We are a consumer pool-care brand, and we have our products made under contract. We want a suction-side cleaner for private concrete pools, sold as the head alone, since owners already have the hose.

1. It runs on the pool's filter pump alone: 75 to 115 litres a minute, with about 0.2 bar of suction in the hose. Nothing electric.
2. It takes the standard 1½ inch cleaner hose. The cuff grips a taper of about 38 mm over 32 mm of length, and is up to 52 mm across outside.
3. It cleans floor and walls unattended. It must keep changing its heading, turn both ways and not twist the hose.
4. Leaves, and gravel up to 8 mm, go up the hose. The owner can clear a blockage at the poolside with one ordinary screwdriver.
5. Lowered into the water upright, it sinks and settles on the floor right way up without help.
6. It fits a space of 400 mm wide, 300 mm long and 240 mm high, and weighs no more than 2.5 kg dry.
7. It can be hauled out by hand, full of water and with the hose on: 150 N upward.
8. The owner can set how firmly it holds to the floor, without taking it apart.
9. It lives in chlorinated or salt water and in strong sun. Whatever wears on rough plaster can be replaced at home with household tools.
10. It should look like a small pick-up truck, because the range sells on its looks.
11. We expect to sell 20,000 a year at a middle price. Cost matters, but returns cost us more than a few extra parts.

The designer's answer:

**What the water must do**

One flow has to lift dirt, hold the cleaner down, move it and steer it. I size for 95 l/min and check the ends of the range. A water turbine's torque goes with the square of the flow, so 75 l/min leaves only 62% of it. That is the hard case for motion. The hard case for strength is a jam at 115 l/min, at 147%.

**Holding on to a wall**

Weight is no help on a wall, so suction does the holding. Two sprung flaps close the front and rear of the lower body. The front spring's 46 N mm on a flap 104.6 wide and 59.7 long lets it open at about 250 Pa (46 / (104.6 × 59.7 × 30)). The hold-down therefore stays nearly the same at any pump flow. With the rear flap set firm I estimate 240 Pa on an effective 182 cm², or 4.4 N. The body alone has 125 cm², which would give 3.0 N. The area under the pods and their soft wings makes up the rest. The wings bring the span to 352 mm, and fold upward over obstacles.

The rear flap's spring rests on a three-flat cam that gives 30, 38 or 47 N mm. A flat screwdriver turns it from outside.

**Weight in water**

Two foam floats of about 110 cm³ each sit high under the roof, to turn the cleaner upright. I want 0.6 N left in water. With an estimated 1.96 litres displaced, that needs a dry mass of 2.02 kg, which is what the drawn pieces come to at their usual densities. My mass budget is 2.2 kg, and at that figure the cleaner would weigh 2.4 N in water. Friction of 0.6 on 4.4 N gives only 2.6 N on a wall. The float's mould is therefore cut last, when the first mouldings have been weighed. If they come out at 2.2 kg, the floats must grow by about 210 cm³ in all (180 g over, at 0.85 g of lift per cm³ of foam), and the room for that under the roof has still to be worked out. That must come before the moulds of the shell and the upper middle body are cut, as their ribs and fences hold the floats. Vents at the high points let the air out.

**Walking instead of rolling**

Wheels of 80 mm at 3 m/min turn at 12 rpm. From a turbine at 240 rpm that is 20:1, so two gear stages would run in gritty water. Walking needs none. The turbine carries two eccentrics with a throw of 3.2 mm, half a turn apart. Each moves a forked A-frame on a 60 mm lever and rocks one pod by 3.1° each way.

Four feet lean backward in the pods. A foot that is pressed down folds back and pushes the cleaner on, and a spring returns it. Four feet carry 5 N at about 8° of fold (the contact then lies 20.5 mm behind the pivot, and 1.25 N × 20.5 mm = 26 N mm; the spring gives 10 plus 2 a degree). The rear shoe stands 99 mm behind the pod pivot and is pressed down 5.3 mm, which takes its fold to about 22°. That is where the stop lies, so a rear foot may bottom at the end of its stroke and lift that corner slightly. That stays open: before the moulds are cut, the foot's stop slot must allow more than 22°, or the throw must shrink.

**Main turbine and throat**

The throat is 28 × 16 mm with rounded corners, 427 mm². An estimated 64 of the 95 l/min pass it, at 2.5 m/s and 34 mm from the axis. At 240 rpm the torque is 1.07 kg/s × (2.5 − 0.85) m/s × 0.034 m = 0.060 N m. Walking asks an estimated 0.027. At 75 l/min there is still 0.032. With the same flow, a throat of 28 × 20 mm would leave about 0.020 there, and the walk would slow down.

The turbine runs in bought 12 × 28 × 8 wet ball bearings with plastic rings and glass balls. Each A-frame runs in an acetal saddle and bushing. It is glass-filled polypropylene, because shaft, lever and square drive are one piece.

**Turning both ways**

The main turbine could spare the power to steer, but it turns one way, and a reversing gearbox would have to shift under load. A second turbine with two opposed nozzles reverses when the water enters on its other side. It drives the hose cone through 65/12 × 63/12 × 80/12 = 190:1. The hose resists twisting, so the body turns beneath it.

Scrubbing the shoes round asks 0.6 × 5 N × 106 mm = 0.32 N m, and the hose's side pull an estimated 0.09. At 95 l/min the cone has 0.44 N m at 2 rpm and 0.79 stalled. The hard case is 75 l/min: with 52/12 in the first pair, and so 152:1, the stalled torque there would be 0.39, which falls short of 0.41. With 65/12 it is 0.39 × 65/52 = 0.49 N m. That leaves about 0.6 rpm at 75 l/min, so each turn then goes about a third as far, and the body also turns a little more slowly at 115 than it would with 52/12. Finer teeth, of module 0.8, keep the first wheel at 52 mm, where a larger one would foul its neighbours. The last teeth carry a quarter more in a jam than at 152:1, about 23 N at 115 l/min. That is 10 MPa at the root (23 / (6 × 1.25 × 0.3)), where both plastics yield above 40.

A small water wheel and five 55/12 stages, 2,023:1, turn a valve disc once in 180 s. It opens one port, pauses, and opens the other. The ports differ in width, so each round ends on a new heading. A slip clutch lets go at an estimated 0.3 N m. Water for both small turbines passes a screen with 1 mm slots, which is brushed from outside.

**Materials for chlorine, sun and plaster**

At 20,000 a year every plastic piece that we do not buy is moulded, the foam floats included. Shell, handle and grille are ASA for the sun. Bumper, screen and flaps are polypropylene. Hidden bodies and pods are ABS; black pods weather less well than ASA, which welds as well, so they must change to it if they fail in the sun. Gears and plain bearings are mostly acetal, which runs wet without grease, though its life in chlorine needs a test. The cone is copolyester. Shoes and wings are polyurethane. Screws, pins and springs are 316 stainless.

Moulding asks for even walls, mostly 2.5 mm, and 0.5 to 1° of draft on most drawn faces. The main turbine needs four slides. Each pod is two halves with a 1.2 mm step joint, welded ultrasonically. The roller pins are headed from wire and the springs coiled. There are no cables, and the customer's hose is the only one.

**Building it upright**

Trapped pieces lie in their seats by their own weight until the next piece closes over them. Gears, cone and floats go on the upper middle body, then the shell, screwed from below, then the steering turbine. Timer, main turbine and screen stand in the lower middle body. The upper half comes down over them, and two long screws close the pair. The bumper follows, then the lower body with its forks over the eccentrics, the access cover, and last the pods and wings.

The access cover has one captive screw and slides 4 mm to come off. Shoes snap on, and a wing lifts off once its peg is pulled. Flaps need the access cover off and the lower body's four screws undone. Feet and springs are sealed in the welded pods, so a broken one costs a pod. The timer can be reached only by parting the middle bodies.

**Check against the brief**

1. Pump flow: nothing is electric, and the throat's jet takes about 0.05 of the 0.2 bar even at 115 l/min. Walking is met on paper at 75 l/min, at the drawn mass, with 0.032 N m against 0.027. Steering is met on paper there too, with 0.49 N m stalled against 0.41, but it is slow. At 2.2 kg with the present floats it would need 0.52 and miss, so they must then grow.
2. Hose: met. The cone is 37.6 mm at its mouth and stands 53 mm above the well's floor, for a grip of 32; the well is at least 56 mm across, for a cuff of 52.
3. Floor, walls and headings: to be tested, above all climbing at the final mass. The cone turns endlessly, so twist does not build up in the hose while the body is free to turn.
4. Debris: to be tested for jams. There are 10.9 mm under the cover (13.5 less 2.6 of settling), but only 5.9 under its guide ribs, so 8 mm gravel has to run between them. First it must push open the front flap, which hangs 2.2 mm off the floor; if it cannot, the flap needs notches. The throat is 16 mm. Clearing with one screwdriver is met up to the throat; a jam among the vanes has to be picked out through the 28 × 16 opening, or reached with the same screwdriver by parting the middle bodies.
5. Sinking upright: to be tested. Air under the turbine's vanes gives about 0.3 N of lift until it first turns, and air in small cores 0.1 N. Of the 0.6 N that leaves 0.2, or 20 g, so the floats must be matched to the weighed mouldings.
6. Size: met, at 352 × 255 × 214 mm in 400 × 300 × 240. Mass: met, at an estimated 2.02 kg and a budget of 2.2 kg, under 2.5.
7. Hauling out: to be tested, for the handle's arch and the screws from there down to the lower body. Each handle screw takes 75 N, and its washer presses on the shell with 3.3 MPa.
8. Hold-down setting: met, with three positions, at which the rear flap opens at about 160, 200 or 250 Pa; how much each changes the hold is to be tested.
9. Replacing what wears: met for shoes, wings and flaps. Life in sun and chlorine is to be tested.
10. Truck looks: met by the shell, grille and handle.
11. Volume: suits moulding throughout. Price: not costed; parts, moulds and assembly must be before the moulds are ordered.

design.py (build123d, millimetres) builds the pieces and their assembly, and ends with product, the parts list, where each made piece names the folder of its shop programs. Its other words: bodies: what moves as one, the first standing still; joins: how the copies of a body hold; joints: a tree, each at 0 in the pose drawn; flexible: thin and springy; stops: copies that meet at the end of a range; loops: pins that close a linkage; couples: gears, screws, belts and cables; springs: their two ends; order: each copy with the way it comes from, and how far; show: about six seconds of the product at work; along: threaded on before the wire is fixed; bends: pressed aside as the other moves; yearly: how many are made in a year; spec: the ratings, loads, sizes and flows of such a product; drives: what moves each axis. Part 1 of 3:

FILE: design.py
"""StarzTruck suction-side pool cleaner: a water turbine rocks two walking pods, and a water-timed second turbine steers."""

import functools
import math

from build123d import *

# The front looks toward -y, the left side is +x, and the pod pivot lies over y = 0.

DRAFT, PIN_DRAFT = 0.7, 0.55
WALL = 2.5
PLAY, PIN_PLAY = 0.3, 0.2  # on the diameter of a running fit, and of one on a steel pin
TIGHT, PRESS = 0.025, 0.04  # on the diameter of a steel pin under its knurl, and of a bushing in its seat
SCREW, PILOT, CLEAR, BOSS = 4.2, 3.5, 4.6, 8.6  # No. 8 body screw and its holes

# Main axes
PIVOT_Z = 32
LEVER = 60  # pod pivot to turbine
TURBINE_Z = PIVOT_Z + LEVER
CONE_Y, HEIGHT = 31, 214.3
POD_X = 74.8

# Top shell. Rows: z, half width behind, half width at the end of the front corner, y of the front
SHELL_ROWS = [(60, 116.6, 97.6, -106.6), (80, 115.6, 96.6, -105.5), (100, 114.4, 95.3, -103.3), (120, 112.5, 93.5, -99.7),
              (140, 109.4, 90.9, -94.4), (160, 104.2, 87.3, -87.7), (180, 96.8, 82.5, -79.8), (200, 87.6, 76.5, -71)]
SHELL_WALL, SHELL_RIM, SHELL_BACK, BACK_BOW = 2.8, 60.3, 134.5, 4
BONNET_Z, BONNET_Y, BONNET_FALL = 163, -44, 9.6
SCREEN_Y, SCREEN_RAKE = -44.5, 48
ROOF_Z, CAB_BACK, CAB_RAKE = 196, 77.5, 9.5
BED_Z, PAD_Z, PAD_Y, PAD_X = 162, 166, 97.5, 47
EDGE_R = 4.5
PANE = 1  # windows and lamps stand proud by this
SIDE_WINDOWS = [[(-32, 157, 1), (36, 157, 1), (34.3, 188, 2), (-1.5, 188, 2)], [(46.3, 157, 1), (64.5, 157, 1), (60, 188, 2), (46.9, 188, 2)]]
ARCH_Y, ARCH_HALF, ARCH_FOOT, ARCH_TOP, ARCH_BAND = (-30, 81), 45, 90, 132, 19
BELT = ((-73, 141.3), (133, 147.8))
WELL_D, WELL_Z, WELL_HOLE = 56, 158.5, 42
VENT_R, VENT_ANGLES, VENT = 36, (-30, 0, 30, 60), (6.5, 3)
BED_VENTS = [(-57, 128), (-28, 129), (0, 129), (28, 129), (57, 128)]
NOTCH_X = (-43, 0, 43)
SHELL_SCREWS = [(x, y) for y, half in ((-60, 66), (84, 76)) for x in (-half, half)]

# Grille
GRILLE_W, GRILLE_H, GRILLE_R, GRILLE_DEEP, GRILLE_RAKE = 124, 76.6, 13, 9, 12
GRILLE_AT = (0, -94.1, 119.4)  # middle of its seat
PANEL_W, PANEL_H, PANEL_PITCH = 105, 11.6, 16.4
TAB_X, TAB_Y, TAB_W, TAB_T, BARB = 57, 17, 8, 1.6, 0.6  # snap tabs

# Handle: its outlines from the side (y, z) and from the front (x, z), with corner radii
HANDLE_SIDE = [(92.9, 160), (132.6, 160), (128.7, 210), (118.3, 210), (116.5, 188, 22)]
HANDLE_ARCH = [(-104.3, 160), (104.3, 160), (94.3, 193.6, 24), (0, 206.8, 430), (-94.3, 193.6, 24)]
HANDLE_GAP = [(-75.5, 155), (75.5, 155), (74, 183.6, 17), (0, 192.2, 430), (-74, 183.6, 17)]
HANDLE_PITCH = 26.3
HANDLE_VENTS = [(k * HANDLE_PITCH, 123) for k in range(-2, 3)] + [(-81, 122.6), (81, 122.6)]
HANDLE_SCREWS = [(-87.5, 120), (87.5, 120)]

# Bumper
BUMPER_Z, BUMPER_FRONT, BUMPER_REAR, BUMPER_STEP, BUMPER_OUT, BUMPER_IN, BUMPER_PROW = 57, 81.6, 69.4, (9, 17.5), 4.4, 0.6, 1
BUMPER_SCREWS = [(x, y) for y in (-88, 123) for x in (-POD_X, POD_X)]

# Middle bodies
FLOOR_Z, PLATE, DECK_Z = 60, 3, 136
FLOOR_TOP, DECK_TOP = FLOOR_Z + PLATE, DECK_Z + PLATE
CHAMBER_R, CHAMBER_X, CHAMBER_BACK = 44, 27.5, 54
FORK_ROOM_X, FORK_ROOM_Y, FORK_SLOT, REAR_ROOM_X, REAR_ROOM_Y = 51, -50, 39.5, 67, 124.6
TIE_SCREWS = [(-64, 36), (64, 36)]
SCREEN_W, SCREEN_TOP, SCREEN_T, SCREEN_SLOT, SCREEN_SLOTS = 92, 133, 2.3, 1, 33  # the wheels behind the screen run clear by more than its slots are wide
THROAT_X, THROAT_Y = 14, (26, 42)
# Air vents: flooded upright, the cleaner keeps 0.1 N of air in small cores, and 0.3 N under the turbine's vanes until their first turn
FORK_VENTS, TROUGH_VENT, SEAT_VENT = [(x, y) for x in (-40, 40) for y in (-46, 50)], (0, -48.4), (58, -13.8)
BAR_VENTS, POD_VENT_Y, GRILLE_VENT_Z = [(-33, -3.5), (33, -3.5)], 4, 153

# Main turbine
TURBINE_R, TURBINE_X, VANES, HUB_D = 42, 26, 8, 12.6
THROW, ECCENTRIC_D, ECCENTRIC_X, SEAL_R = 3.2, 22, 49.5, 17.3
BEARING_BORE, BEARING_D, BEARING_W, BEARING_X, BEARING_KEY = 12, 28, 8, 54, 3  # size 6001

# A-frames and lower body
ROLLER_D, ROLLER_W, ROLLER_X, STUB_D, ROLLER_PIN, ROLLER_PIN_L, ROLLER_PIN_HEAD = 24, 9, 33.6, 8, 4, 7, 11
FORK = (ROLLER_D + ECCENTRIC_D) / 2 + 0.1
ARM_X, ARM_T = 42.8, 6
SHAFT_D, SHAFT_IN, SHAFT_OUT, SQUARE, SQUARE_END = 13, 11, 58.6, 9, 71
BUSH_D, BUSH_FLANGE = 17, 19.5
THRUST_X, THRUST_Y = ARM_X + ARM_T + 0.6, 10.2  # the A-frame's outer thrust face, and the ribs on which it bears
SIDE_X, SIDE_BOTTOM, FRAME_Y = 55.5, 10.5, (40.5, 80)
BAR_Z, BAR_Y, SADDLE_X, SADDLE_SCREW = 23, (-19, 12), 22, (0, -13.5)
EAR_AT, EAR_D, EAR_TOP = (60, -90), 12.4, 63.2
EAR_SCREWS, FRAME_SCREWS = ([(way * x, y) for way in (-1, 1)] for x, y in (EAR_AT, (40, 46.5)))  # a driver reaches all four with the pods on
COVER_Z, COVER_Y, COVER_SCREW_Y, COVER_SLIDE, LUG_Y, COVER_RIB = 13.5, (-18, 66), 55.5, 4, -8, 5
CLIP_D, CLIP_T, CLIP_TOP = 7.5, 0.6, 26.3  # the clip on the captive screw

# Flaps
FLAP_W, FLAP_L, FLAP_LEAN, FLAP_FOLD, FLAP_PIN, FLAP_SNAP = 104.6, 59.7, 37, 20, 5.4, 5.2
FLAP_Z, FRONT_FLAP_Y, REAR_FLAP_Y = 52, -79, 122
ADJUSTER_Y, ADJUSTER_Z, DIAL_D = REAR_FLAP_Y - 19, FLAP_Z, 12
HANGER_X, HANGER_PIN = 39.5, 4
FLAP_COIL, FLAP_WIRE, FLAP_TURNS, FLAP_COIL_X, FLAP_LEG, LEG_NOTCH_Y = 3.6, 1, 5, 44, 45, -68  # mean radius; leg against the plate in degrees
FRONT_PRELOAD, REAR_PRELOAD = 35, 24  # degrees: 46 N mm in front, and 30, 38 or 47 behind as the adjuster is set
FIN_X, FIN_AT = 32, 26  # the fin that ends a flap's fold
CAM_R, ADJUSTER_FLATS = 7.2, {-120: 3.3, 0: 5, 120: 6.7}  # settings I, II and III: angle, height of the flat

# Pods. The outline as (y, z, corner radius)
POD_HALF = 15.8
POD_OUTLINE = [(-73, 18, 3), (-47, 21.5, 1), (-42, 10.5, 2), (72, 10.5, 20), (109, 18, 1), (112, 11, 1), (122.5, 20, 12), (122.5, 45, 19),
               (80, 51.5, 150), (10, 53, 300), (-74.5, 49.5, 18), (-80, 27, 12)]
WELD_LIP, WELD_STEP, WELD_MELT = 1.2, 1.2, 0.4  # step joint of the halves: its place in the rim and its height
# The feet are drawn unloaded, on their forward stops; out of water the weight folds them back
FOOT_Y, FOOT_W, FOOT_R, FOOT_SWING, FOOT_PIN = (-70, 80), 25.6, 14.5, 22, 6.5
STOP_R, STOP_D, STOP_ANGLE = 9.6, 3.6, 20
# Hold-down: the flaps open at 220 to 260 Pa, and so keep about 240 Pa on 180 cm2 (125 under the body, a quarter of the 230 under pods and wings).
# That is 4.4 N on a wall, and 5 N with the weight on the floor. Each foot spring gives 10 N mm and 2 more a degree, on a lever of 19:
#   stance: four feet carry 5 N at 8 degrees of fold, 2.6 mm low; that leaves 0.4 mm under the wings, 2.2 under the flaps and 5.9 under the ribs
#   thrust: two feet push with 2.3 N on the floor, and 2 N on a wall, where the weight takes 0.6
FOOT_COIL, FOOT_WIRE, FOOT_TURNS, FOOT_PRELOAD = 4.3, 1.3, 8, 12  # mean radius; the preload in degrees includes the play of coil and foot on the pin
FOOT_LEVER, TREAD_R = 19, 20  # the shoe touches the floor so far behind its pivot
SOLE_AT, SOLE_TILT, SOLE_L, SHOE_W = (10.5, -18.7), -7, 24, 25  # the shoe is narrower than its foot, so that it never rubs on the pod's cheeks
SHOE_POSTS, POST_NECK = ((-3, 4), (6.5, 2.8)), 3.8  # place along the sole and diameter; length up to the barb
POD_DOWELS = [(-30, 40), (56, 40)]
PLUG_D, PLUG_HEAD, PLUG_PROUD, PLUG_GRIP = 12, 14.5, 4.4, 5
HOOK_Y, HOOK_W, PEG_AT, PEG_D, PEG_HOLE, PEG_GRIP = (-12, 37.5), 4.5, (48.5, 26.5), 4.6, 3.9, 7.5

# Wings. Outlines as (x, half length) about WING_Y
SPAN, WING_Y, WING_Z, WING_FOLD = 351.6, 16.5, 3, 30
WING_HINGE, WING_BAR = (93.2, 19), 4.8
WING_RIM = [(88, 66), (112, 57), (136, 48), (158, 35), (171.5, 18.5), (SPAN / 2, 0)]
WING_TOP = [(88, 61), (112, 52), (134, 43.5), (153, 31.5), (165.3, 16.5), (169.3, 0)]
WING_RIDGE, WING_FALL = (112, 26), 10.3

# Steering train: 65/12 x 63/12 x 80/12 = 190 to 1. The first pair is finer, so that its wheel clears the case; the last is coarser, as the hose pulls the cone about in its bushing
DRIVE_MODULE, MODULE, CONE_MODULE, PINION, DRIVE_TEETH, MIDDLE_TEETH, CONE_TEETH, SHIFT = 0.8, 1, 1.25, 12, 65, 63, 80, 0.3
REAR_Y, MEDIUM_X, MEDIUM_R, MEDIUM_GAP, VALVE_X = 91, -4.8, 26.4, 1.2, -38
SPINDLE_X = MEDIUM_X + DRIVE_MODULE * (PINION + DRIVE_TEETH) / 2
CASE_Z, CASE_HALF, DUCT_X = 107.5, 28, (8, 24)
NOZZLE_Y, NOZZLE_X = (20.7, 26.2), -19.5  # from the medium turbine's axis: the whole jet lies within the paddles
CASE_SCREWS = [(-61.5, REAR_Y), (61.5, REAR_Y)]
SPINDLE_D, SPINDLE_SQUARE, SPINDLE_SEAT, MIDDLE_SHAFT, MIDDLE_SHAFT_L, AXLE, AXLE_L, AXLE_SEAT = 8, 5.6, 12, 4, 20, 3, 28, 4.5
MIDDLE_Z, CONE_GEAR_Z, FACE = 144, 150.2, 6
CONE_D, CONE_BORE, CONE_SPIGOT, CONE_SEAT = 37.6, 32, 39.4, 43.4  # the cuff of a 1-1/2 inch cleaner hose goes over this taper

# Timer: five stages of 55/12 = 2023 to 1
TIMER_MODULE, TIMER_TEETH, TIMER_STAGES, TIMER_STEP, TIMER_FACE = 0.8, 55, 5, 4, 2.5
WHEEL_X = VALVE_X + TIMER_MODULE * (PINION + TIMER_TEETH) / 2
WHEEL_R, WHEEL_GAP, TIMER_GEAR_Z, LID_Z, TIMER_HALF, CHIMNEY_D = 18, 1.5, 75.5, 96, 24, 12
PEG_SQUARE, PEG_PIN, TIMER_SHAFT_Z, TIMER_SHAFT_L = 5, 4, 65.5, 32
GEAR_GATE_R = 7.5  # the gates of the timer's gears lie outside the pinions on which they rest
TIMER_GATE_AT = ((VALVE_X + WHEEL_X) / 2, REAR_Y)
RELIEF_D, RELIEF = 4, 0.8  # the dimples that clear the gates of the timer's case and the valve disc
# Steering programme, 180 s a round: a turn of about 330 degrees, 45 s straight, 150 degrees the other way, 60 s straight; so each round starts on a new heading
VALVE_D, VALVE_WINDOW, PORT_R, PORTS = 55, 30, (7, 26), [(70, 122), (245, 275)]  # each port from one angle to another
# Slip clutch: each of the ring's two arms lifts by 0.8 at 6 N, so a jammed disc slips at 0.3 N m, with 25 MPa in the timer's last teeth
CLUTCH_R, CLUTCH_ARM, CLUTCH_H, CLUTCH_LIFT, CLUTCH_ANGLES = 15, 2, 4, 0.8, (58, 122)  # angles of an arm's nose and of its spoke

# Floats: they right the cleaner and leave it a weight of 0.6 N in water
FLOAT_X, FLOAT_Y, FLOAT_SIZE, FLOAT_TOP = 52.5, 30, (42, 64, 51), 29  # the inner side; width at the foot and at the top


def polar(r, angle, about=(0, 0)):
    return about[0] + r * math.cos(math.radians(angle)), about[1] + r * math.sin(math.radians(angle))


def tan(angle):
    return math.tan(math.radians(angle))


def bearing_of(a, b):
    return math.degrees(math.atan2(b[1] - a[1], b[0] - a[0]))


def apex(a, b, from_a, from_b):
    """The place that lies at these distances from a and b, to the left of the line between them."""
    d = math.dist(a, b)
    return polar(from_a, bearing_of(a, b) + math.degrees(math.acos((from_a**2 + d**2 - from_b**2) / (2 * from_a * d))), a)


CONE_AT, SPINDLE_AT, MEDIUM_AT = (0, CONE_Y), (SPINDLE_X, REAR_Y), (MEDIUM_X, REAR_Y)
WHEEL_AT, VALVE_AT = (WHEEL_X, REAR_Y), (VALVE_X, REAR_Y)
MIDDLE_AT = apex(CONE_AT, SPINDLE_AT, CONE_MODULE * (CONE_TEETH + PINION) / 2, MODULE * (MIDDLE_TEETH + PINION) / 2)
GRILLE_SEAT = Plane(GRILLE_AT, (1, 0, 0), (0, -1, tan(GRILLE_RAKE)))
SIDE = Plane.YZ  # sketches in (y, z), extruded along +x
FRONT = Plane.XZ  # sketches in (x, z), extruded along -y


# Sketches and features that the mouldings share

def outline(points, inset=0.0):
    """A closed outline through corners (u, v) or (u, v, radius), anticlockwise, moved inward by inset."""
    ends = []
    for before, corner, after in zip([points[-1], *points], points, [*points[1:], points[0]]):
        p = Vector(corner[:2])
        a, b = (p - Vector(before[:2])).normalized(), (Vector(after[:2]) - p).normalized()
        turn = math.atan2(a.cross(b).Z, a.dot(b))
        inward = Vector(-a.Y - b.Y, a.X + b.X).normalized()
        p += inward * (inset / math.cos(turn / 2))
        r = max(corner[2] - math.copysign(1, turn) * inset, 0.2) if len(corner) > 2 and corner[2] else 0
        reach = r * abs(math.tan(turn / 2))
        ends.append((p - a * reach, p + inward * math.copysign(r / math.cos(turn / 2) - r, turn), p + b * reach, r))
    edges = []
    for (start, middle, end, r), following in zip(ends, [*ends[1:], ends[0]]):
        edges += [Edge.make_three_point_arc(start, middle, end)] if r else []
        edges.append(Edge.make_line(end, following[0]))
    return Wire(edges)


def rect(u0, u1, v0, v1, r=0.0):
    (u0, u1), (v0, v1) = sorted((u0, u1)), sorted((v0, v1))
    return [(u0, v0, r), (u1, v0, r), (u1, v1, r), (u0, v1, r)]


def flipped(points):
    """The same corners on the other side of u = 0."""
    return [(-p[0], *p[1:]) for p in reversed(points)]


def drafted(points, start, end, draft=DRAFT, on=Plane.XY, inset=0.0):
    """The outline drawn from level start to level end, narrowing by the draft."""
    return Solid.make_loft([on.offset(start).location * outline(points, inset), on.offset(end).location * outline(points, inset + abs(end - start) * tan(draft))], True)


def tapered(at, d, start, end, draft=DRAFT, on=Plane.XY):
    """A round post of diameter d at level start, narrowing by the draft to level end."""
    base = Plane(on.from_local_coords((*at, start)), on.x_dir, on.z_dir * math.copysign(1, end - start))
    height = abs(end - start)
    return Solid.make_cone(d / 2, d / 2 - height * tan(draft), height, base) if draft else Solid.make_cylinder(d / 2, height, base)


def pad(points, *sizes, mode=Mode.ADD, **words):
    """Adds a drafted outline, or a list of them, to the part in hand."""
    add([drafted(p, *sizes, **words) for p in (points if isinstance(points[0], list) else [points])], mode=mode)


def pocket(points, *sizes, **words):
    pad(points, *sizes, mode=Mode.SUBTRACT, **words)


def boss(at, d, start, end, draft=DRAFT, on=Plane.XY, mode=Mode.ADD):
    """Adds a post, or a pattern of them, to the part in hand."""
    add([tapered(p, d, start, end, draft, on) for p in (at if isinstance(at, list) else [at])], mode=mode)


def bore(at, d, start, end, draft=0, on=Plane.XY):
    boss(at, d, start, end, draft, on, Mode.SUBTRACT)


def pilot(at, mouth, end):
    """The cored hole in which a body screw forms its thread."""
    bore(at, PILOT, mouth, end, PIN_DRAFT)


def turned(points, mode=Mode.ADD, at=(0, 0)):
    """A ring or hub from its section (radius, z), anticlockwise."""
    add(Pos(*at) * Solid.revolve(Face(FRONT.location * outline(points)), 360, Axis.Z), mode=mode)


def slot(at, length, width, angle=0):
    """Corners of a slot with round ends."""
    return [(*polar(math.hypot(u, v), angle + bearing_of((0, 0), (u, v)), at), r) for u, v, r in rect(-length / 2, length / 2, -width / 2, width / 2, width / 2 - 0.05)]


def sector(radii, angles, start, end, at=(0, 0)):
    """A piece of a flat ring, from level start to level end."""
    return Pos(*at) * Rot(0, 0, angles[0]) * Solid.revolve(Face(FRONT.location * outline(rect(*radii, start, end))), angles[1] - angles[0], Axis.Z)


def toothed(count, module, shift, thin=0.0):
    """The outline of involute teeth, 20 degrees, with a backlash of 0.2 module a pair; the first tooth points along +x."""
    pitch = module * count / 2
    base, tip, root = pitch * math.cos(math.radians(20)), pitch + module * (1 + shift) - thin, pitch - module * (1.25 - shift) - thin
    involute = lambda r: math.tan(a := math.acos(min(base / r, 1))) - a
    half = lambda r: math.degrees((math.pi / 2 + 2 * shift * tan(20) - 0.1) / count + involute(pitch) - involute(r + thin) - thin * 0.7 / r)
    edges = []
    for k in range(count):
        middle = 360 * k / count
        up, down = ([polar(r, middle + way * half(r)) for r in (root, (root + tip) / 2, tip)] for way in (-1, 1))
        edges += [Edge.make_three_point_arc(*up), Edge.make_line(up[2], down[2]), Edge.make_three_point_arc(*down[::-1]),
                  Edge.make_line(down[0], polar(root, middle + 360 / count - half(root)))]
    return Wire(edges)


def teeth(count, module, z0, z1, draft=0):
    """A spur gear's blank. Pinions have a positive profile shift, their wheels a negative one."""
    shift = SHIFT if count == PINION else -SHIFT
    foot = Pos(0, 0, z0) * toothed(count, module, shift)
    add(Solid.make_loft([foot, Pos(0, 0, z1) * toothed(count, module, shift, (z1 - z0) * tan(draft))], True) if draft else Solid.extrude(Face(foot), (0, 0, z1 - z0)))


def meshed(pinion_at, pinion_turn, wheel_at, count):
    """The turn at which a wheel's teeth stand in the gaps of its pinion."""
    line = bearing_of(pinion_at, wheel_at)
    return (line + 180 - (0.5 - (line - pinion_turn) * PINION / 360) * 360 / count) % (360 / count)


# The truck body

def plan(row, inset=0.0, z=None, prow=0.0):
    """The shell's outline at one of its rows: a bowed front, round front corners, sides that widen to the rear, and a bowed back. A prow creases the front in its middle."""
    level, wide, narrow, front = row
    z = level if z is None else z
    radius, back = 35 - (level - 60) / 15, SHELL_BACK - (level - 60) * tan(1.5)
    centre = (narrow - radius * math.cos(math.radians(12)), front + 1.8 + radius)
    corner = [polar(radius - inset, a, centre) for a in (-86.5, -68, -49, -30, -12)]
    widen = lambda share, y: (narrow + (wide - narrow) * share - inset, y)
    half = [(0, front + inset), (centre[0] * 0.55, front + 0.5 + inset), *corner, widen(0.35, corner[-1][1] * 0.6), widen(0.76, -5), widen(0.96, 40), widen(1, 85), widen(1, back - inset)]
    steps = [0, 34, 64, 75, 86, 97, 108, 138, 178, 223, 268, 316]
    points = [(-x, y, z) for x, y in half[:0:-1]] + [(x, y, z) for x, y in half]
    sides = [Edge.make_spline(points, parameters=[-s for s in steps[:0:-1]] + steps)]
    if prow:
        left = Edge.make_spline([(0, front + inset - prow, z), *points[len(half):]], [(1, tan(3.2), 0), (0, 1, 0)], parameters=steps, scale=False)
        sides = [left.mirror(SIDE), left]
    return Wire([*sides, Edge.make_three_point_arc(points[-1], (0, back + BACK_BOW - inset, z), points[0])])


@functools.cache
def walls(inset=0.0):
    """The body inside the shell's upright walls."""
    lean = [math.hypot(1, (b[1] - a[1]) / (b[0] - a[0])) for a, b in zip([SHELL_ROWS[0], *SHELL_ROWS], [*SHELL_ROWS[1:], SHELL_ROWS[-1]])]
    return Solid.make_loft([plan(row, inset * k) for row, k in zip(SHELL_ROWS, lean)])


@functools.cache
def wall_face():
    return walls().faces().sort_by(SortBy.AREA)[-1]


def wall_x(y, z):
    return max(point.X for point, _ in wall_face().find_intersection_points(Axis((0, y, z), (1, 0, 0))))


def bonnet_z(x, y):
    return BONNET_Z - x * x / 2000 + (y - BONNET_Y) * tan(BONNET_FALL)


def screen_y(x, z):
    return SCREEN_Y + x * x / 1700 + (z - 160) * tan(SCREEN_RAKE)


def side_view(x, inset):
    """Bonnet, windscreen, roof, back of the cab and load bed, as they run at x."""
    roof = ROOF_Z - x * x / 4400
    back = lambda z: CAB_BACK - x * x / 1250 - (z - BED_Z) * tan(CAB_RAKE)
    scuttle = 160 + (bonnet_z(x, screen_y(x, 160)) - 160) / (1 - tan(BONNET_FALL) * tan(SCREEN_RAKE))
    points = [(-130, 40), (160, 40), (160, PAD_Z), (PAD_Y, PAD_Z), (PAD_Y - 0.6, BED_Z), (back(BED_Z), BED_Z), (back(roof), roof, 6), (screen_y(x, roof), roof, 14), (screen_y(x, scuttle), scuttle), (-130, bonnet_z(x, -130))]
    return SIDE.offset(x).location * outline(points, inset)


def back_corners(body):
    return [e for e in body.edges() if e.center().Y > 125 and abs(e.center().X) > 100 and abs(e.tangent_at(0.5).Z) > 0.9]


@functools.cache
def skin(inset=0.0):
    """The outside of the truck body, or with inset its inside."""
    with BuildPart() as body:
        add(walls(inset))
        add(Solid.make_loft([side_view(x, inset) for x in (-125, 0, 125)]), mode=Mode.INTERSECT)
        side = max(body.faces(), key=lambda face: len(face.edges()))
        fillet([e for e in side.edges() if e.center().Z > 140 and e.center().Y < CAB_BACK - 5], EDGE_R - inset * 0.8)
        fillet(back_corners(body), 4.5 - inset)
    return body.part.solid()


def bonnet_bulge(inset=0.0):
    """The raised middle of the bonnet, from the grille's top to the windscreen."""
    sections = []
    for y, rise, shoulder, half in ((-92, 4, 14, 62), (-34, -0.3, 4, 61.5)):
        top = lambda x: bonnet_z(x * 0.55, y) + rise - inset if y < -60 else bonnet_z(x, y) + rise + 0.2 - inset
        inner, outer, foot = half - shoulder, half - inset, bonnet_z(half, y) - 2 - inset
        right = [Edge.make_spline([(inner, y, top(inner)), (outer, y, foot)], [(1, 0, -0.04), (0.45 if y < -60 else 1, 0, -1)]), Edge.make_line((outer, y, foot), (outer - 8, y, foot - 0.4))]
        sections.append(Wire([Edge.make_three_point_arc((-inner, y, top(inner)), (0, y, top(0)), (inner, y, top(inner))), *right,
                              Edge.make_line((outer - 8, y, foot - 0.4), (8 - outer, y, foot - 0.4)), *[e.mirror(SIDE) for e in right[::-1]]]))
    return Solid.make_loft(sections, True)


def above(z):
    """All that rises straight from the wall at level z: it gives raised panes a lower edge that leaves the mould."""
    low, high = next((a, b) for a, b in zip(SHELL_ROWS, SHELL_ROWS[1:]) if b[0] > z)
    row = [a + (b - a) * (z - low[0]) / (high[0] - low[0]) for a, b in zip(low, high)]
    return Solid.make_loft([plan(row, -0.15, z - 8), plan(row, 0.6, z + 35)], True)


def panes():
    """The left side windows and headlamp."""
    glass = [walls(-PANE) & drafted(window, 84, 112, 0, SIDE) & above(window[0][1] + 1) for window in SIDE_WINDOWS]
    lamp = walls(-PANE) & drafted([(60, 114), (90.5, 114), (87, 131), (81.7, 143.8, 1), (60, 143.8)], 72, 110, 0, FRONT) & above(117)
    return [*glass, lamp]


def windscreen():
    rake = Vector(0, -1, tan(SCREEN_RAKE)).normalized()
    section = lambda x: Wire.make_polygon([Vector(x, screen_y(x, z), z) + rake * proud for z, proud in ((157, -1), (157, PANE), (187.6, PANE), (187.6, -1))])
    return Solid.make_loft([section(x) for x in (-95, 0, 95)]) & drafted([(-87.5, -52), (87.5, -52), (79, -6), (-79, -6)], 150, 195, 0)


def wheel_arch(middle):
    """A soft flare on the left side: a ledge along its outer edge, from which it falls back into the wall."""
    sections = []
    for angle in range(0, 181, 15):
        u, v = (math.copysign(abs(c) ** 0.6, c) for c in polar(1, angle))
        v = (v + 2 * math.sin(math.radians(angle)) * (1 - v) ** 2) / (1 + 2 * (1 - v) ** 2) if angle % 180 else 0
        outer, inner = Vector(0, middle + ARCH_HALF * u, ARCH_FOOT + (ARCH_TOP - ARCH_FOOT) * v), Vector(0, middle + (ARCH_HALF - ARCH_BAND) * u, ARCH_FOOT + (ARCH_TOP - ARCH_FOOT - ARCH_BAND) * v)
        at = lambda share, proud: (p := outer + (inner - outer) * share) + Vector(wall_x(p.Y, p.Z) + proud, 0, 0)
        rise = 1.4 * v - 0.3
        toe, crest, heel = at(0, -0.5), at(0.26, rise), at(1, -0.35)
        sections.append(Wire([Edge.make_spline([toe, crest], [at(0.1, rise) - toe, heel - crest]), *Wire.make_polygon([crest, heel, at(1, -1.5), at(0, -1.5), toe], close=False).edges()]))
    return Solid.make_loft(sections)


def belt_line():
    """The groove along the left side; its upper flank stands upright."""
    (y0, z0), (y1, z1) = BELT
    sections = []
    for y in (y0, -55, -35, -12, 15, 45, 75, 105, y1 + 4):
        z = z0 + (z1 - z0) * (y - y0) / (y1 - y0)
        x = wall_x(min(y, y1 - 4), z + 6)
        sections.append(Wire.make_polygon([(x + 3, y, z - 0.8), (x + 0.1, y, z + 0.8), (x - 0.1, y, z + 10), (x + 3, y, z + 10)]))
    return Solid.make_loft(sections)


def hollows(grown=0.0):
    """The well for the hose cuff, the grille's seat and the low middle of the load bed; with grown, as they stand into the shell."""
    half = GRILLE_W / 2 + 0.3
    seat = [(-half + 1, -GRILLE_H / 2 - 0.3, GRILLE_R), (half - 1, -GRILLE_H / 2 - 0.3, GRILLE_R), (half + 0.4, 50), (-half - 0.4, 50)]
    return [tapered(CONE_AT, WELL_D + 2 + 2 * grown, 200, WELL_Z + SHELL_WALL - grown, 1.2),
            drafted(seat, -grown, 20, -1, GRILLE_SEAT, -grown),
            drafted(rect(-PAD_X, PAD_X, 90, 150), BED_Z - grown, 172, -20, inset=-grown)]


def tab_slots(start, end):
    """The four slots in the grille's seat and the vent at its top, from y = -start to -end."""
    levels = [GRILLE_SEAT.from_local_coords((0, v, -SHELL_WALL / 2)).Z for v in (-TAB_Y, TAB_Y)]
    slots = [rect(way * (TAB_X - TAB_T - BARB - 0.4), way * (TAB_X + 0.1), z - TAB_W / 2 - 0.6, z + TAB_W / 2 + 0.6) for way in (-1, 1) for z in levels]
    return [drafted(points, start, end, 0, FRONT) for points in (*slots, rect(10, 20, GRILLE_VENT_Z - 1.5, GRILLE_VENT_Z + 1.5))]


SCREEN_NOTCH = [(-SCREEN_W / 2, 55), (SCREEN_W / 2, 55), (SCREEN_W / 2 - 2, SCREEN_TOP, 6), (2 - SCREEN_W / 2, SCREEN_TOP, 6)]  # in the back wall: it bares the whole screen, to be brushed from outside


def make_top_shell():
    roofs = [bonnet_z(x, y) if y < 0 else BED_Z for x, y in SHELL_SCREWS]
    with BuildPart() as room:
        add([skin(SHELL_WALL), bonnet_bulge(SHELL_WALL)])
        # Two ribs under the roof hold each float down
        ribs = [drafted(rect(way * (FLOAT_X + u) - 0.7, way * (FLOAT_X + u) + 0.7, FLOAT_Y - 20, FLOAT_Y + 20), DECK_TOP + FLOAT_SIZE[2], ROOF_Z, -DRAFT) for way in (-1, 1) for u in (8, 22)]
        add([*hollows(SHELL_WALL), *ribs, *[tapered(at, BOSS - 0.2, DECK_TOP, roof, -DRAFT) for at, roof in zip(SHELL_SCREWS, roofs)]], mode=Mode.SUBTRACT)
    with BuildPart() as shell:
        add(skin())
        reliefs = [*panes(), *map(wheel_arch, ARCH_Y)]
        add([bonnet_bulge(), windscreen(), *reliefs, *[relief.mirror(SIDE) for relief in reliefs]])
        add([belt := belt_line(), belt.mirror(SIDE), *hollows(), drafted(rect(-130, 130, -120, 150), 50, SHELL_RIM, 0)], mode=Mode.SUBTRACT)
        fillet([e for e in shell.edges() if e.center().Z > ROOF_Z - 1 and math.dist(tuple(e.center())[:2], CONE_AT) < WELL_D / 2 + 2 and e.length > 20], 2)
        add(room.part, mode=Mode.SUBTRACT)
        # Air vents at the high places: round the well, in the load bed and behind the grille
        vents = [drafted(slot(polar(VENT_R, a, CONE_AT), *VENT, a + 90), ROOF_Z + 1, ROOF_Z - 5, 0) for angle in VENT_ANGLES for a in (angle, 180 - angle)]
        vents += [drafted(slot(at, 8, VENT[1]), PAD_Z + 1, BED_Z - 5, 0) for at in BED_VENTS]
        vents += [drafted(slot((x, -86), 8, 4.5, 90), 164, bonnet_z(x * 0.55, -85) + 1.7, 0) for x in NOTCH_X]
        holes = [tapered(at, PILOT, DECK_TOP, roof - SHELL_WALL, PIN_DRAFT) for at, roof in zip(SHELL_SCREWS, roofs)]
        holes += [tapered(at, BOSS - 1.4, PAD_Z + 1, PAD_Z - 5, 0) for at in HANDLE_SCREWS]
        holes += [tapered(CONE_AT, WELL_HOLE, WELL_Z - 1, WELL_Z + 5, 0), drafted(SCREEN_NOTCH, -145, -128, 0, FRONT)]
        add([*vents, *holes, *tab_slots(80, 110)], mode=Mode.SUBTRACT)
    return shell.part


def make_grille():
    """Lies on its seat: x across, y up, z outward."""
    w, h = GRILLE_W / 2, GRILLE_H / 2
    rim = [(1 - w, -h, GRILLE_R), (w - 1, -h, GRILLE_R), (w, h, GRILLE_R), (-w, h, GRILLE_R)]
    with BuildPart() as grille:
        pad(rim, 0, GRILLE_DEEP - 3.5, 1.5)
        pad(rim, GRILLE_DEEP - 3.5, GRILLE_DEEP, 48, inset=(GRILLE_DEEP - 3.5) * tan(1.5))
        fillet(grille.faces().sort_by(Axis.Z)[-1].edges(), 0.7)
        pocket(rim, 0, GRILLE_DEEP - 5, 1.5, inset=2.2)
        pocket(rim, GRILLE_DEEP - 5, GRILLE_DEEP - 2.8, 48, inset=2.2 + (GRILLE_DEEP - 5) * tan(1.5))
        for k in range(4):
            v, half = (k - 1.5) * PANEL_PITCH + 0.6, PANEL_W / 2 + (k - 1.5) * 0.3
            low, high = (4.5 if k == 0 else 0.8), (4.5 if k == 3 else 0.8)
            pocket([(-half, v - PANEL_H / 2, low), (half, v - PANEL_H / 2, low), (half, v + PANEL_H / 2, high), (-half, v + PANEL_H / 2, high)], GRILLE_DEEP, GRILLE_DEEP - 0.8, 25)
        catch = -SHELL_WALL - 0.15
        tab = [(TAB_X - TAB_T - 0.2, GRILLE_DEEP - 2.5), (TAB_X - TAB_T + 0.1, catch - 3), (TAB_X - 0.5, catch - 3), (TAB_X + BARB, catch - 0.5), (TAB_X + BARB, catch), (TAB_X - 0.1, catch), (TAB_X - 0.1, 0),
               (TAB_X + BARB, 0), (TAB_X + BARB + 0.1, GRILLE_DEEP - 2.5)]
        for points in (tab, flipped(tab)):
            for v in (-TAB_Y, TAB_Y):
                add(drafted(points, -v - TAB_W, -v + TAB_W, 0, FRONT) & drafted(rect(-w, w, v - TAB_W / 2, v + TAB_W / 2), GRILLE_DEEP, -8))
    return grille.part


def make_handle():
    def arch(inset):
        return drafted(HANDLE_ARCH, -140, -90, 0, FRONT, inset) & drafted(HANDLE_SIDE, -110, 110, 0, SIDE, inset)

    gap = drafted(HANDLE_GAP, -140, -90, 0, FRONT)
    with BuildPart() as channel:
        add(arch(WALL))
        # Ribs under the bar and bosses in the legs
        pocket([rect(x - 0.6, x + 0.6, 90, 140) for x in [(k - 1.5) * HANDLE_PITCH for k in range(4)]], 180, 205, -0.55)
        pocket([rect(way * 74.6, way * 76.8, 90, 140) for way in (-1, 1)], PAD_Z - 8, 205, -0.55)
        bore(HANDLE_SCREWS, BOSS - 0.4, PAD_Z - 8, 200, -DRAFT)
    with BuildPart() as handle:
        add(arch(0))
        fillet([e for e in handle.edges() if e.center().Z > 165 and abs(e.tangent_at(0.5).Y) < 0.8 and e.distance_to(drafted(HANDLE_ARCH, -140, -90, 0, FRONT, 1)) > 0.9], 3)
        split(bisect_by=Plane.XY.offset(PAD_Z))
        add([gap, *channel.solids()], mode=Mode.SUBTRACT)
        boss(HANDLE_SCREWS, BOSS - 1.6, PAD_Z, PAD_Z - SHELL_WALL + 0.1, 0)
        pilot(HANDLE_SCREWS, PAD_Z - SHELL_WALL, PAD_Z + 23)
        pocket([slot(at, 6, 4, 90) for at in HANDLE_VENTS], 205, 190.5, 0)
    return handle.part


def make_bumper():
    def ring(inset, z0, z1, draft, prow=0.0):
        with BuildPart() as band:
            add(Solid.make_loft([plan(SHELL_ROWS[0], inset, z0, prow), plan(SHELL_ROWS[0], inset + (z1 - z0) * tan(draft), z1, prow)], True))
            fillet(back_corners(band), 4.5 - inset)
        return band.part

    ear_x, ear_y = EAR_AT[0] + EAR_D / 2 + 0.6, EAR_AT[1] - EAR_D / 2 - 0.6
    opening = [(49, -93, 1), (52, ear_y, 1), (ear_x, ear_y, 4), (ear_x, -78, 3), (86, -78, 6), (104, 5, 40), (105, 113, 6), (60, 113, 4), (60, 133, 4)]
    with BuildPart() as bumper:
        add(ring(-BUMPER_OUT - 0.05, BUMPER_Z, BUMPER_FRONT + 2, 0.6, BUMPER_PROW))
        fillet(bumper.faces().sort_by(Axis.Z)[0].edges(), 3)
        pocket([(-120, BUMPER_FRONT), (BUMPER_STEP[0], BUMPER_FRONT, 6), (BUMPER_STEP[1], BUMPER_REAR, 2.5), (150, BUMPER_REAR), (150, 90), (-120, 90)], -130, 130, 0, SIDE)
        fillet([e for e in bumper.edges() if e.center().Z > BUMPER_REAR - 0.1 and e.bounding_box().min.Z > BUMPER_REAR - 0.1 and (abs(e.center().X) > 1 or e.geom_type != GeomType.LINE)], 2)
        add(ring(-BUMPER_IN, FLOOR_Z, BUMPER_FRONT + 2, -0.6), mode=Mode.SUBTRACT)
        pocket(opening + flipped(opening), BUMPER_Z - 1, FLOOR_Z + 1, 0)
        bore(BUMPER_SCREWS, CLEAR, BUMPER_Z, FLOOR_Z)
        bore(BUMPER_SCREWS, BOSS + 0.4, BUMPER_Z, BUMPER_Z + 1.2)
    return bumper.part


def make_float():
    """Closed-cell foam."""
    w, length, h = FLOAT_SIZE
    with BuildPart() as block:
        add(Solid.make_loft([outline(rect(0, w, -length / 2, length / 2, 6)), Pos(0, 0, h) * outline(rect(0, FLOAT_TOP + h * tan(1.5), -length / 2, length / 2, 6), h * tan(1.5))], True))
        fillet(block.faces().sort_by(Axis.Z)[-1].edges(), 4)
    return block.part


# Pods, feet and wings

WINDOW_Z = (16.3, 29.8)  # the opening behind each hook
CHEEK = POD_HALF - WALL
HOOK_X, HOOK_Z = WING_HINGE[0] - POD_X + WING_BAR / 2 + 0.2, WING_HINGE[1] + WING_BAR / 2 + 0.2  # the corner of the hook in which the wing's bar lies
HOOK_THROAT = [(CHEEK, WINDOW_Z[0]), (HOOK_X, WINDOW_Z[0] + 0.1), (HOOK_X, HOOK_Z), (HOOK_X - 1.6, HOOK_Z + 0.1), (HOOK_X - 1.6, 27.6)]


FOOT_OPENINGS = [[(-90, 0), (-36.5, 0), (-36.5, 20), (-55, 60), (-90, 60)], rect(63, 113, 0, 25)]  # the rim is open where the feet stand out
RIM = 2.3


def half_pod(way, seam):
    """What both halves of the left pod have, from their seam; way is the side of the cheek."""
    cheek = way * CHEEK
    pad(POD_OUTLINE, seam, way * POD_HALF, 1, SIDE)
    fillet(faces().sort_by(Axis.X)[-1 if way > 0 else 0].edges(), 0.7)
    pocket(POD_OUTLINE, seam, cheek, 1, SIDE, RIM)
    pocket(FOOT_OPENINGS, seam, cheek, 1, SIDE)
    # The pivots' ends lead into foot and coil; the point of each stop post slips over the spring's leg and winds it as the foot goes on
    pivots = [(y, PIVOT_Z) for y in FOOT_Y]
    for at, d, lead, angle in ((pivots, FOOT_PIN + 0.1, 1, 30), ([polar(STOP_R, STOP_ANGLE, at) for at in pivots], STOP_D, 3, 21)):
        boss(at, d, cheek, seam + way * lead, PIN_DRAFT, SIDE)
        boss(at, d - 2 * (CHEEK - abs(seam) - lead) * tan(PIN_DRAFT), seam + way * lead, seam, angle, SIDE)
    bore(pivots, 3, seam, cheek, DRAFT, SIDE)
    boss(POD_DOWELS, 7.4, cheek, seam, DRAFT, SIDE)
    boss((0, PIVOT_Z), 18, cheek, seam, DRAFT, SIDE)


def rim_band(outer, inner, start, end, draft=0):
    """A strip along the pod's rim, between two insets from its outline."""
    return drafted(POD_OUTLINE, start, end, draft, SIDE, outer) - drafted(POD_OUTLINE, start, end, -draft, SIDE, inner)


@functools.cache
def make_left_pod_outer():
    """Drawn as it lies on the ridge of the inner half before the ultrasonic weld, which closes the seam and leaves the feet 0.6 of side play."""
    with BuildPart() as half:
        half_pod(1, WELD_MELT)
        add(rim_band(WELD_LIP - 0.1, RIM + 0.3, WELD_MELT, WELD_STEP + WELD_MELT), mode=Mode.SUBTRACT)
        bore(POD_DOWELS, 4, WELD_MELT, CHEEK, DRAFT, SIDE)
        pocket(rect(POD_VENT_Y - 1.5, POD_VENT_Y + 1.5, 47, 56), 0, 4, 0, SIDE)  # lets the air out
        # The plug and the peg catch behind these holes
        bore((0, PIVOT_Z), PLUG_D + 0.1, POD_HALF, 0, PIN_DRAFT, SIDE)
        bore((0, PIVOT_Z), PLUG_D + 1.8, 0, POD_HALF - PLUG_GRIP, DRAFT, SIDE)
        boss(PEG_AT, 7.8, CHEEK, POD_HALF - PEG_GRIP, DRAFT, SIDE)
        bore(PEG_AT, PEG_HOLE, POD_HALF - PEG_GRIP, POD_HALF, 0, SIDE)
        hook = [(CHEEK, 13.2), (HOOK_X + 3.4, 13.5, 3), (HOOK_X + 3.4, 27.3, 3.5), *HOOK_THROAT[::-1]]
        for y in HOOK_Y:
            pocket([(y - 3.2, WINDOW_Z[0]), (y + 3.2, WINDOW_Z[0]), (y + 3.2, WINDOW_Z[1], 3.1), (y - 3.2, WINDOW_Z[1], 3.1)], CHEEK, POD_HALF, 0, SIDE)
            add(drafted(hook, -y - 5, -y + 5, 0, FRONT) & drafted(rect(y - HOOK_W / 2, y + HOOK_W / 2, 0, 40), CHEEK, 30, DRAFT, SIDE))
    return half.part


@functools.cache
def make_left_pod_inner():
    with BuildPart() as half:
        half_pod(-1, 0)
        # The tongue locates the outer half, and the ridge on it directs the weld's energy
        for band in (rim_band(WELD_LIP, RIM, 0, WELD_STEP), rim_band(WELD_LIP + 0.15, RIM - 0.15, WELD_STEP, WELD_STEP + WELD_MELT, 38)):
            add(band.cut(*[drafted(opening, -1, 5, 0, SIDE) for opening in FOOT_OPENINGS]))
        bore(POD_DOWELS, 3.6, -POD_HALF, -2, DRAFT, SIDE)
        boss(POD_DOWELS, 3.8, 0, 3.4, 0, SIDE)
        size = SQUARE / 2 + 0.03
        pocket(rect(-size, size, PIVOT_Z - size, PIVOT_Z + size, 1.4), SHAFT_OUT - POD_X, SQUARE_END - POD_X, PIN_DRAFT, SIDE)
        bore((0, PIVOT_Z), 5.2, -5, 0, 0, SIDE)
    return half.part


def make_right_pod_outer():
    with BuildPart() as half:
        add(make_left_pod_outer())
        mirror(about=SIDE, mode=Mode.REPLACE)
    return half.part


def make_right_pod_inner():
    with BuildPart() as half:
        add(make_left_pod_inner())
        mirror(about=SIDE, mode=Mode.REPLACE)
    return half.part


def on_sole(along, up=0.0):
    """A place (y, z) on the foot, from the middle of its sole."""
    return polar(up, SOLE_TILT + 90, polar(along, SOLE_TILT, SOLE_AT))


SOLE = Plane((0, *SOLE_AT), (1, 0, 0), (0, *polar(1, SOLE_TILT + 90)))
FOOT_OUTLINE = [on_sole(-SOLE_L / 2), on_sole(SOLE_L / 2), (15, FOOT_R, 13), (-16.5, FOOT_R, 14), (-16.5, -6.5, 13)]
FOOT_LEG = 11.5  # the spring's leg in the foot


def foot_room(reach=48):
    """The hollow of the foot, open to the rear."""
    section = [on_sole(-SOLE_L / 2 + 0.8, WALL), on_sole(reach, WALL), (reach + 6, FOOT_R - 2), (-14, FOOT_R - 2.8, 11), (-14, -5.3, 10)]
    half = FOOT_W / 2 - WALL
    with BuildPart() as room:
        pad(section, -half - 1, half + 1, 0, SIDE)
        add(drafted(rect(-half + 0.3, half - 0.3, -40, 40), 20, -60, -0.6, FRONT), mode=Mode.INTERSECT)
        # A grooved rib seats the spring's leg and keeps the coil in the middle of the pin
        x, seat = FOOT_COIL_W / 2, FOOT_COIL + FOOT_WIRE / 2
        add(drafted(rect(x - 2.4, x + 2.4, -30, -7), 20, seat - 2, DRAFT, FRONT) - drafted(rect(x - 0.9, x + 0.9, -31, -6), seat, 0, 0, FRONT), mode=Mode.SUBTRACT)
    return room.part


def make_foot():
    """About its pivot."""
    with BuildPart() as foot:
        for way in (-1, 1):
            pad(FOOT_OUTLINE, 0, way * FOOT_W / 2, 0.6, SIDE)
        fillet([e for e in foot.edges() if abs(e.center().X) > FOOT_W / 2 - 0.01 and e.center().Z > SOLE_AT[1] + 1], 1.5)
        boss((0, 0), 3, FOOT_R + 1, FOOT_R + 2.4, 0, FRONT)  # gate mark
        add(foot_room(), mode=Mode.SUBTRACT)
        bore((0, 0), FOOT_PIN + 0.1 + PLAY, -FOOT_W, FOOT_W, 0, SIDE)
        for at, d in (((-8.2, 6.2), 5), ((-11, -2), 2.8)):
            bore(at, d, -FOOT_W, FOOT_W, 0, SIDE)
        # The ends of this slot are the foot's two stops
        spare = math.degrees(0.15 / STOP_R)
        with BuildSketch(SIDE):
            SlotArc(Edge.make_circle(STOP_R, start_angle=STOP_ANGLE - FOOT_SWING + spare, end_angle=STOP_ANGLE - spare), STOP_D + 0.3)
        extrude(amount=FOOT_W, both=True, mode=Mode.SUBTRACT)
        for along, d in SHOE_POSTS:
            boss((0, along), d, 0.5, -POST_NECK, 0, SOLE)
            boss((0, along), d + 0.8, -POST_NECK, -6, 18, SOLE)
    return foot.part


def make_shoe():
    """Hangs from the sole, which is its z = 0. It stands on its heel, and rolls forward until the tread lies flat at full fold."""
    knee = (FOOT_LEVER - TREAD_R * tan(FOOT_SWING / 2), -PIVOT_Z)
    tread = [(-2.2, -16), (*polar(17, 180 - FOOT_SWING, knee), 6), (*knee, TREAD_R), (21.4, -PIVOT_Z, 2), (23.4, -19)]
    with BuildPart() as shoe:
        pad([tuple(SOLE.to_local_coords(Vector(0, *p[:2])))[1:] + p[2:] for p in tread], -SHOE_W, SHOE_W, 0, SIDE)
        add(drafted(rect(-SHOE_W / 2, SHOE_W / 2, -13, 13, 1.5), 0, -20, 2), mode=Mode.INTERSECT)
        for along, d in SHOE_POSTS:
            bore((0, along), d, 0, -POST_NECK)
            bore((0, along), d + 0.9, 0.05 - POST_NECK, -6.3, 14)
        for way in (-1, 1):
            pocket(rect(way * 4.5, way * 9.5, -2, 9, 1.5), 0, -7, 2)
    return shoe.part

def make_pod_plug():
    """Covers the pod's screw; z = 0 is the cheek. Its six legs are ramped both ways, so that it can be prised out."""
    r = PLUG_D / 2 - 0.05
    with BuildPart() as plug:
        turned([(r - 1.05, -8), (r - 0.25, -8), (r + 0.45, -PLUG_GRIP - 0.5), (r, -PLUG_GRIP - 0.05), (r, 0), (PLUG_HEAD / 2 - 0.7, 0), (PLUG_HEAD / 2, 2),
                (PLUG_HEAD / 2 - 0.1, PLUG_PROUD, 0.8), (0, PLUG_PROUD + 0.3), (0, 2.4), (r - 1.25, 2.4)])
        add([Rot(0, 0, 60 * k + 30) * drafted(rect(3, 8, -0.8, 0.8), -8, 0, 1) for k in range(6)], mode=Mode.SUBTRACT)
    return plug.part


def make_wing_peg():
    """Keeps the wing on its hooks and ends its fold; z = 0 is the cheek. Its two prongs are ramped both ways, so that two fingers pull it out with 5 to 15 N."""
    r, tip = PEG_HOLE / 2 - 0.05, -PEG_GRIP - 2
    with BuildPart() as peg:
        turned([(0, tip), (r - 0.2, tip), (r + 0.35, -PEG_GRIP - 0.45), (r, -PEG_GRIP - 0.05), (r, 0), (PEG_D / 2, 0), (PEG_D / 2 - 0.1, 7.5, 1.8), (0, 7.5)])
        pocket([rect(-3, 3, -0.75, 0.75), rect(1, 3, -3, 3), rect(-3, -1, -3, 3)], tip, -3, 0)
    return peg.part


WING_LIP = [(WING_HINGE[0], WING_HINGE[1]), (93.8, 10.5), (118, WING_Z)]  # the lower edge of its ends, (x, z)


def wing_body(inset=0.0):
    """A crowned top inside a sloping skirt, which falls toward the hinge at its inner side."""
    def section(rows, height, inward):
        side = [(x - inward * (k / 5) ** 2.5, max(half - inward * (1 - (k / 5) ** 4), 0)) for k, (x, half) in enumerate(rows)]
        points = [(x, WING_Y + way * half, height(x)) for way, part in ((-1, side), (1, side[-2::-1])) for x, half in part]
        return Wire([Edge.make_spline(points, parameters=[0, 25, 50, 74, 94, 111, 128, 148, 172, 197, 222]), Edge.make_line(points[-1], points[0])])

    top = lambda x: WING_RIDGE[1] - (x - WING_RIDGE[0]) * tan(WING_FALL) - inset
    with BuildPart() as body:
        add(Solid.make_loft([section(WING_RIM, lambda x: WING_Z - 0.2 * inset, inset), section(WING_TOP, top, inset * 0.7)], True))
        crown = (WING_HINGE[0] - 0.6, WING_HINGE[1] + WING_BAR / 2 - 0.3 - inset)
        pocket([(80, 0), (crown[0] - inset, 0), (crown[0] - inset, crown[1]), (WING_RIDGE[0] + 9, WING_RIDGE[1] + 2.5 - inset), (WING_RIDGE[0] + 9, 40), (80, 40)], -100, 100, 0, FRONT)
        if not inset:
            fillet([e for e in body.edges() if e.geom_type != GeomType.LINE and e.bounding_box().min.Z > 12 or e.length > 90 and e.center().Z > 24], 1.5)
    return body.part


@functools.cache
def make_left_wing():
    hx, hz = WING_HINGE
    with BuildPart() as wing:
        add(wing_body())
        add(wing_body(WALL), mode=Mode.SUBTRACT)
        pocket([(80, 0), (WING_LIP[2][0], 0), *WING_LIP[::-1], (80, hz)], -100, 100, 0, FRONT)
        # Only the round bar crosses the slots for the hooks
        cheek = POD_X + POD_HALF
        pocket([rect(cheek - 1, hx + 12.5, y - HOOK_W / 2 - 0.4, y + HOOK_W / 2 + 0.4, 0.6) for y in HOOK_Y], 30, 15, 0)
        boss(WING_HINGE, WING_BAR, -WING_Y - 60, -WING_Y + 60, 0, FRONT)
        # Heels that bear on the pod and keep the wing off the floor
        for y in (HOOK_Y[0] - 12, HOOK_Y[1] + 22):
            pad([(cheek, 12.5), (hx + 1, 12.5), (hx + 12, 22.5), (hx, hz + 1), (cheek, 14.5)], -y - 1.2, -y + 1.2, 0, FRONT)
        # The peg's tip lies in this dimple at the end of the fold
        peg = (cheek + 5.4, PEG_AT[1] + 0.3)
        x, z = polar(math.dist(WING_HINGE, peg), bearing_of(WING_HINGE, peg) - WING_FOLD, WING_HINGE)
        with Locations((x, PEG_AT[0], z)):
            Sphere(2.6, mode=Mode.SUBTRACT)
        # Wear mark: three short lines over a long one
        tip = Plane((SPAN / 2, WING_Y, WING_Z), (0, 1, 0), (WING_RIDGE[1] - (WING_TOP[-1][0] - WING_RIDGE[0]) * tan(WING_FALL) - WING_Z, 0, SPAN / 2 - WING_TOP[-1][0]))
        for u in (-5.5, 0, 5.5):
            pad(rect(u - 0.7, u + 0.7, 9, 13.3), -1.5, 0.5, 0, tip)
        pad(rect(-8.5, 8.5, 8.2, 9.4), -1.8, 0.45, 0, tip)
    return wing.part


def make_right_wing():
    with BuildPart() as wing:
        add(make_left_wing())
        mirror(about=SIDE, mode=Mode.REPLACE)
    return wing.part


def torsion_spring(radius, wire, turns, extra, legs):
    """Right-handed about +x from x = 0. The first leg comes in along -y over the top of the coil, which winds on by extra degrees past its whole turns."""
    pitch, count = wire + 0.1, turns + extra / 360
    coil = Edge.make_helix(pitch, pitch * count, radius).moved(Plane((0, 0, 0), (0, 0, 1), (1, 0, 0)).location)
    first, last = (Edge.make_line(coil @ end, coil @ end + (coil % end).project_to_plane(SIDE).normalized() * length) for end, length in ((0, -legs[0]), (1, legs[1])))
    with BuildPart() as spring:
        with BuildSketch(Plane(first @ 1, z_dir=first % 1)):
            Circle(wire / 2)
        sweep(path=Wire([first, coil, last]))
    return spring.part


STOP_LEG = STOP_ANGLE - math.degrees(math.asin((FOOT_COIL + FOOT_WIRE / 2 + STOP_D / 2 - 0.07) / STOP_R))  # direction of the leg under the stop post
FOOT_SPRING = (FOOT_COIL, FOOT_WIRE, FOOT_TURNS, 90 - STOP_LEG, (10, FOOT_LEG))
FOOT_COIL_W = (FOOT_TURNS + FOOT_SPRING[3] / 360) * (FOOT_WIRE + 0.1)


def make_foot_spring():
    """One leg under the stop post of the pod's half toward -x, one in the grooved rib of the foot."""
    return torsion_spring(*FOOT_SPRING)


# Lower body, flaps and walking drive

SIDE_IN = SIDE_X - WALL
FRAME_Z = FLOOR_Z - PLATE
COVER_TOP = COVER_Z + WALL
BUSH_FLAT = BUSH_D / 2 - 0.6


def side_openings():
    """What the side cores form in the left wall of the lower body: the seats of bushing and flap pins, and the cover's slot."""
    across = (SIDE_IN - 1.5, SIDE_X + 0.3, 0, SIDE)
    seat = tapered((0, PIVOT_Z), BUSH_D + 0.1, *across) & drafted(rect(-20, 20, PIVOT_Z - BUSH_FLAT - 0.05, PIVOT_Z + BUSH_FLAT + 0.05), *across)
    # Each flap's pin snaps through the neck of its notch
    neck, mouth = FLAP_SNAP / 2, FLAP_PIN / 2 + 0.5
    notches = [tapered((y, FLAP_Z), FLAP_PIN + PLAY, *across) + drafted([(y - neck, FLAP_Z), (y + neck, FLAP_Z), (y + neck, FLAP_Z + 2.2), (y + mouth, FLOOR_Z + 1), (y - mouth, FLOOR_Z + 1), (y - neck, FLAP_Z + 2.2)], *across)
               for y in (FRONT_FLAP_Y, REAR_FLAP_Y)]
    front, entry = LUG_Y - 3.2, LUG_Y - 3.2 + COVER_SLIDE
    bayonet = drafted([(front, COVER_Z), (entry, COVER_Z), (entry, SIDE_BOTTOM - 1), (entry + 6.6, SIDE_BOTTOM - 1), (entry + 6.6, COVER_TOP + 0.2), (front, COVER_TOP + 0.2)], *across)
    return [seat, *notches, bayonet]


def dial_opening():
    return tapered((ADJUSTER_Y, ADJUSTER_Z), DIAL_D + 0.3, SIDE_IN - 0.5, SIDE_X + 3, 0, SIDE)


def make_lower_body():
    profile = [(-62.5, SIDE_BOTTOM, 24), (104, SIDE_BOTTOM, 24), (131, FRAME_Z), (131, FLOOR_Z), (-87.5, FLOOR_Z), (-87.5, FRAME_Z)]
    with BuildPart() as body:
        pad(profile, -SIDE_X, SIDE_X, 0, SIDE)
        pocket(rect(-SIDE_IN, SIDE_IN, -100, 140), FLOOR_Z, 0, -0.52)
        pad(rect(-SIDE_IN - 1, SIDE_IN + 1, *FRAME_Y), FRAME_Z, FLOOR_Z, 0)
        pocket(rect(-THROAT_X - 5, THROAT_X + 5, THROAT_Y[0], 48.8, 2), FLOOR_Z, FRAME_Z, -0.52)
        # Cross bar under the saddle, the thicker seats of the bushings, and the ribs that take the A-frames' outward thrust
        pad(rect(-SIDE_IN - 1, SIDE_IN + 1, *BAR_Y), BAR_Z - WALL, BAR_Z, 0)
        bore(BAR_VENTS, 3, BAR_Z - WALL, BAR_Z)
        for way in (-1, 1):
            pad([(way * x, z) for x, z in ((SIDE_IN - 1, BAR_Z), (SIDE_IN + 1, BAR_Z), (SIDE_IN + 1, FLOOR_Z), (SIDE_IN - 0.6, FLOOR_Z))][::way], -BAR_Y[1], -BAR_Y[0], 0, FRONT)
            pad([rect(way * (THRUST_X + 0.12), way * SIDE_IN, y - 1, y + 1) for y in (-THRUST_Y, THRUST_Y)], BAR_Z, PIVOT_Z + 4, PIN_DRAFT)
            pad(rect(way * (SADDLE_X + 0.2), way * (SADDLE_X + 2), -5, 5), BAR_Z, BAR_Z + 2.2, 0)
            pad(rect(-SADDLE_X, SADDLE_X, way * 6.2, way * 8), BAR_Z, BAR_Z + 2.2, 0)
        for y in (BAR_Y[0] + 1.5, BAR_Y[1] - 1.5):
            pad(rect(-SIDE_IN - 1, SIDE_IN + 1, y - 1, y + 1), BAR_Z - WALL, COVER_TOP + 1)
        boss(SADDLE_SCREW, BOSS, BAR_Z, PIVOT_Z - WALL)
        boss(SADDLE_SCREW, BOSS, BAR_Z - WALL, COVER_TOP + 1)
        pilot(SADDLE_SCREW, PIVOT_Z - WALL, COVER_TOP + 2.5)
        # Post of the cover's captive screw: its foot is open to the rear, so that the clip backs out with the screw and the cover slides off
        boss((0, COVER_SCREW_Y), 13, FRAME_Z, COVER_TOP, 1)
        pocket(slot((0, COVER_SCREW_Y + 5), CLIP_D + 10.8, CLIP_D + 0.8, 90), COVER_TOP, CLIP_TOP)
        pilot((0, COVER_SCREW_Y), CLIP_TOP, CLIP_TOP + 11)
        bore((0, COVER_SCREW_Y), 8, FLOOR_Z, CLIP_TOP + 11, 1)
        # Ears ahead of the pods: their cups sink the screw heads and locate in the plate above
        pad([rect(way * SIDE_IN, way * (EAR_AT[0] + EAR_D / 2 - 0.4), EAR_AT[1], FRONT_FLAP_Y + 16, 1) for way in (-1, 1)], FRAME_Z, FLOOR_Z, 0)
        boss(EAR_SCREWS, EAR_D, FRAME_Z, EAR_TOP)
        bore(EAR_SCREWS, BOSS, FRAME_Z, EAR_TOP - WALL, 1)
        bore(EAR_SCREWS + FRAME_SCREWS, CLEAR, FRAME_Z, EAR_TOP)
        # Notch for the leg of the front flap's spring
        x = -FLAP_COIL_X - (FLAP_TURNS + FRONT_SPRING[3] / 360) * (FLAP_WIRE + 0.1)
        pad(rect(-SIDE_X, x + 3, LEG_NOTCH_Y, LEG_NOTCH_Y + 3), FLOOR_Z, FLAP_Z + FLAP_COIL - 1.4, 0)
        pocket(rect(x - 1.1, x + 1.1, LEG_NOTCH_Y, LEG_NOTCH_Y + 3), FLAP_Z, FLAP_Z + FLAP_COIL + FLAP_WIRE / 2, 0)
        add([dial_opening(), *side_openings(), *[s.mirror(SIDE) for s in side_openings()]], mode=Mode.SUBTRACT)
        # Ticks of the adjuster's three settings
        marks = [(polar(DIAL_D / 2 + 3.2, 270 - angle, (ADJUSTER_Y, ADJUSTER_Z)), angle, count) for count, angle in enumerate(ADJUSTER_FLATS, 1)]
        pocket([slot(polar(2 * k - count + 1, -angle, at), 3.5, 1, 90 - angle) for at, angle, count in marks for k in range(count)], SIDE_X, SIDE_X - 0.3, 0, SIDE)
    return body.part
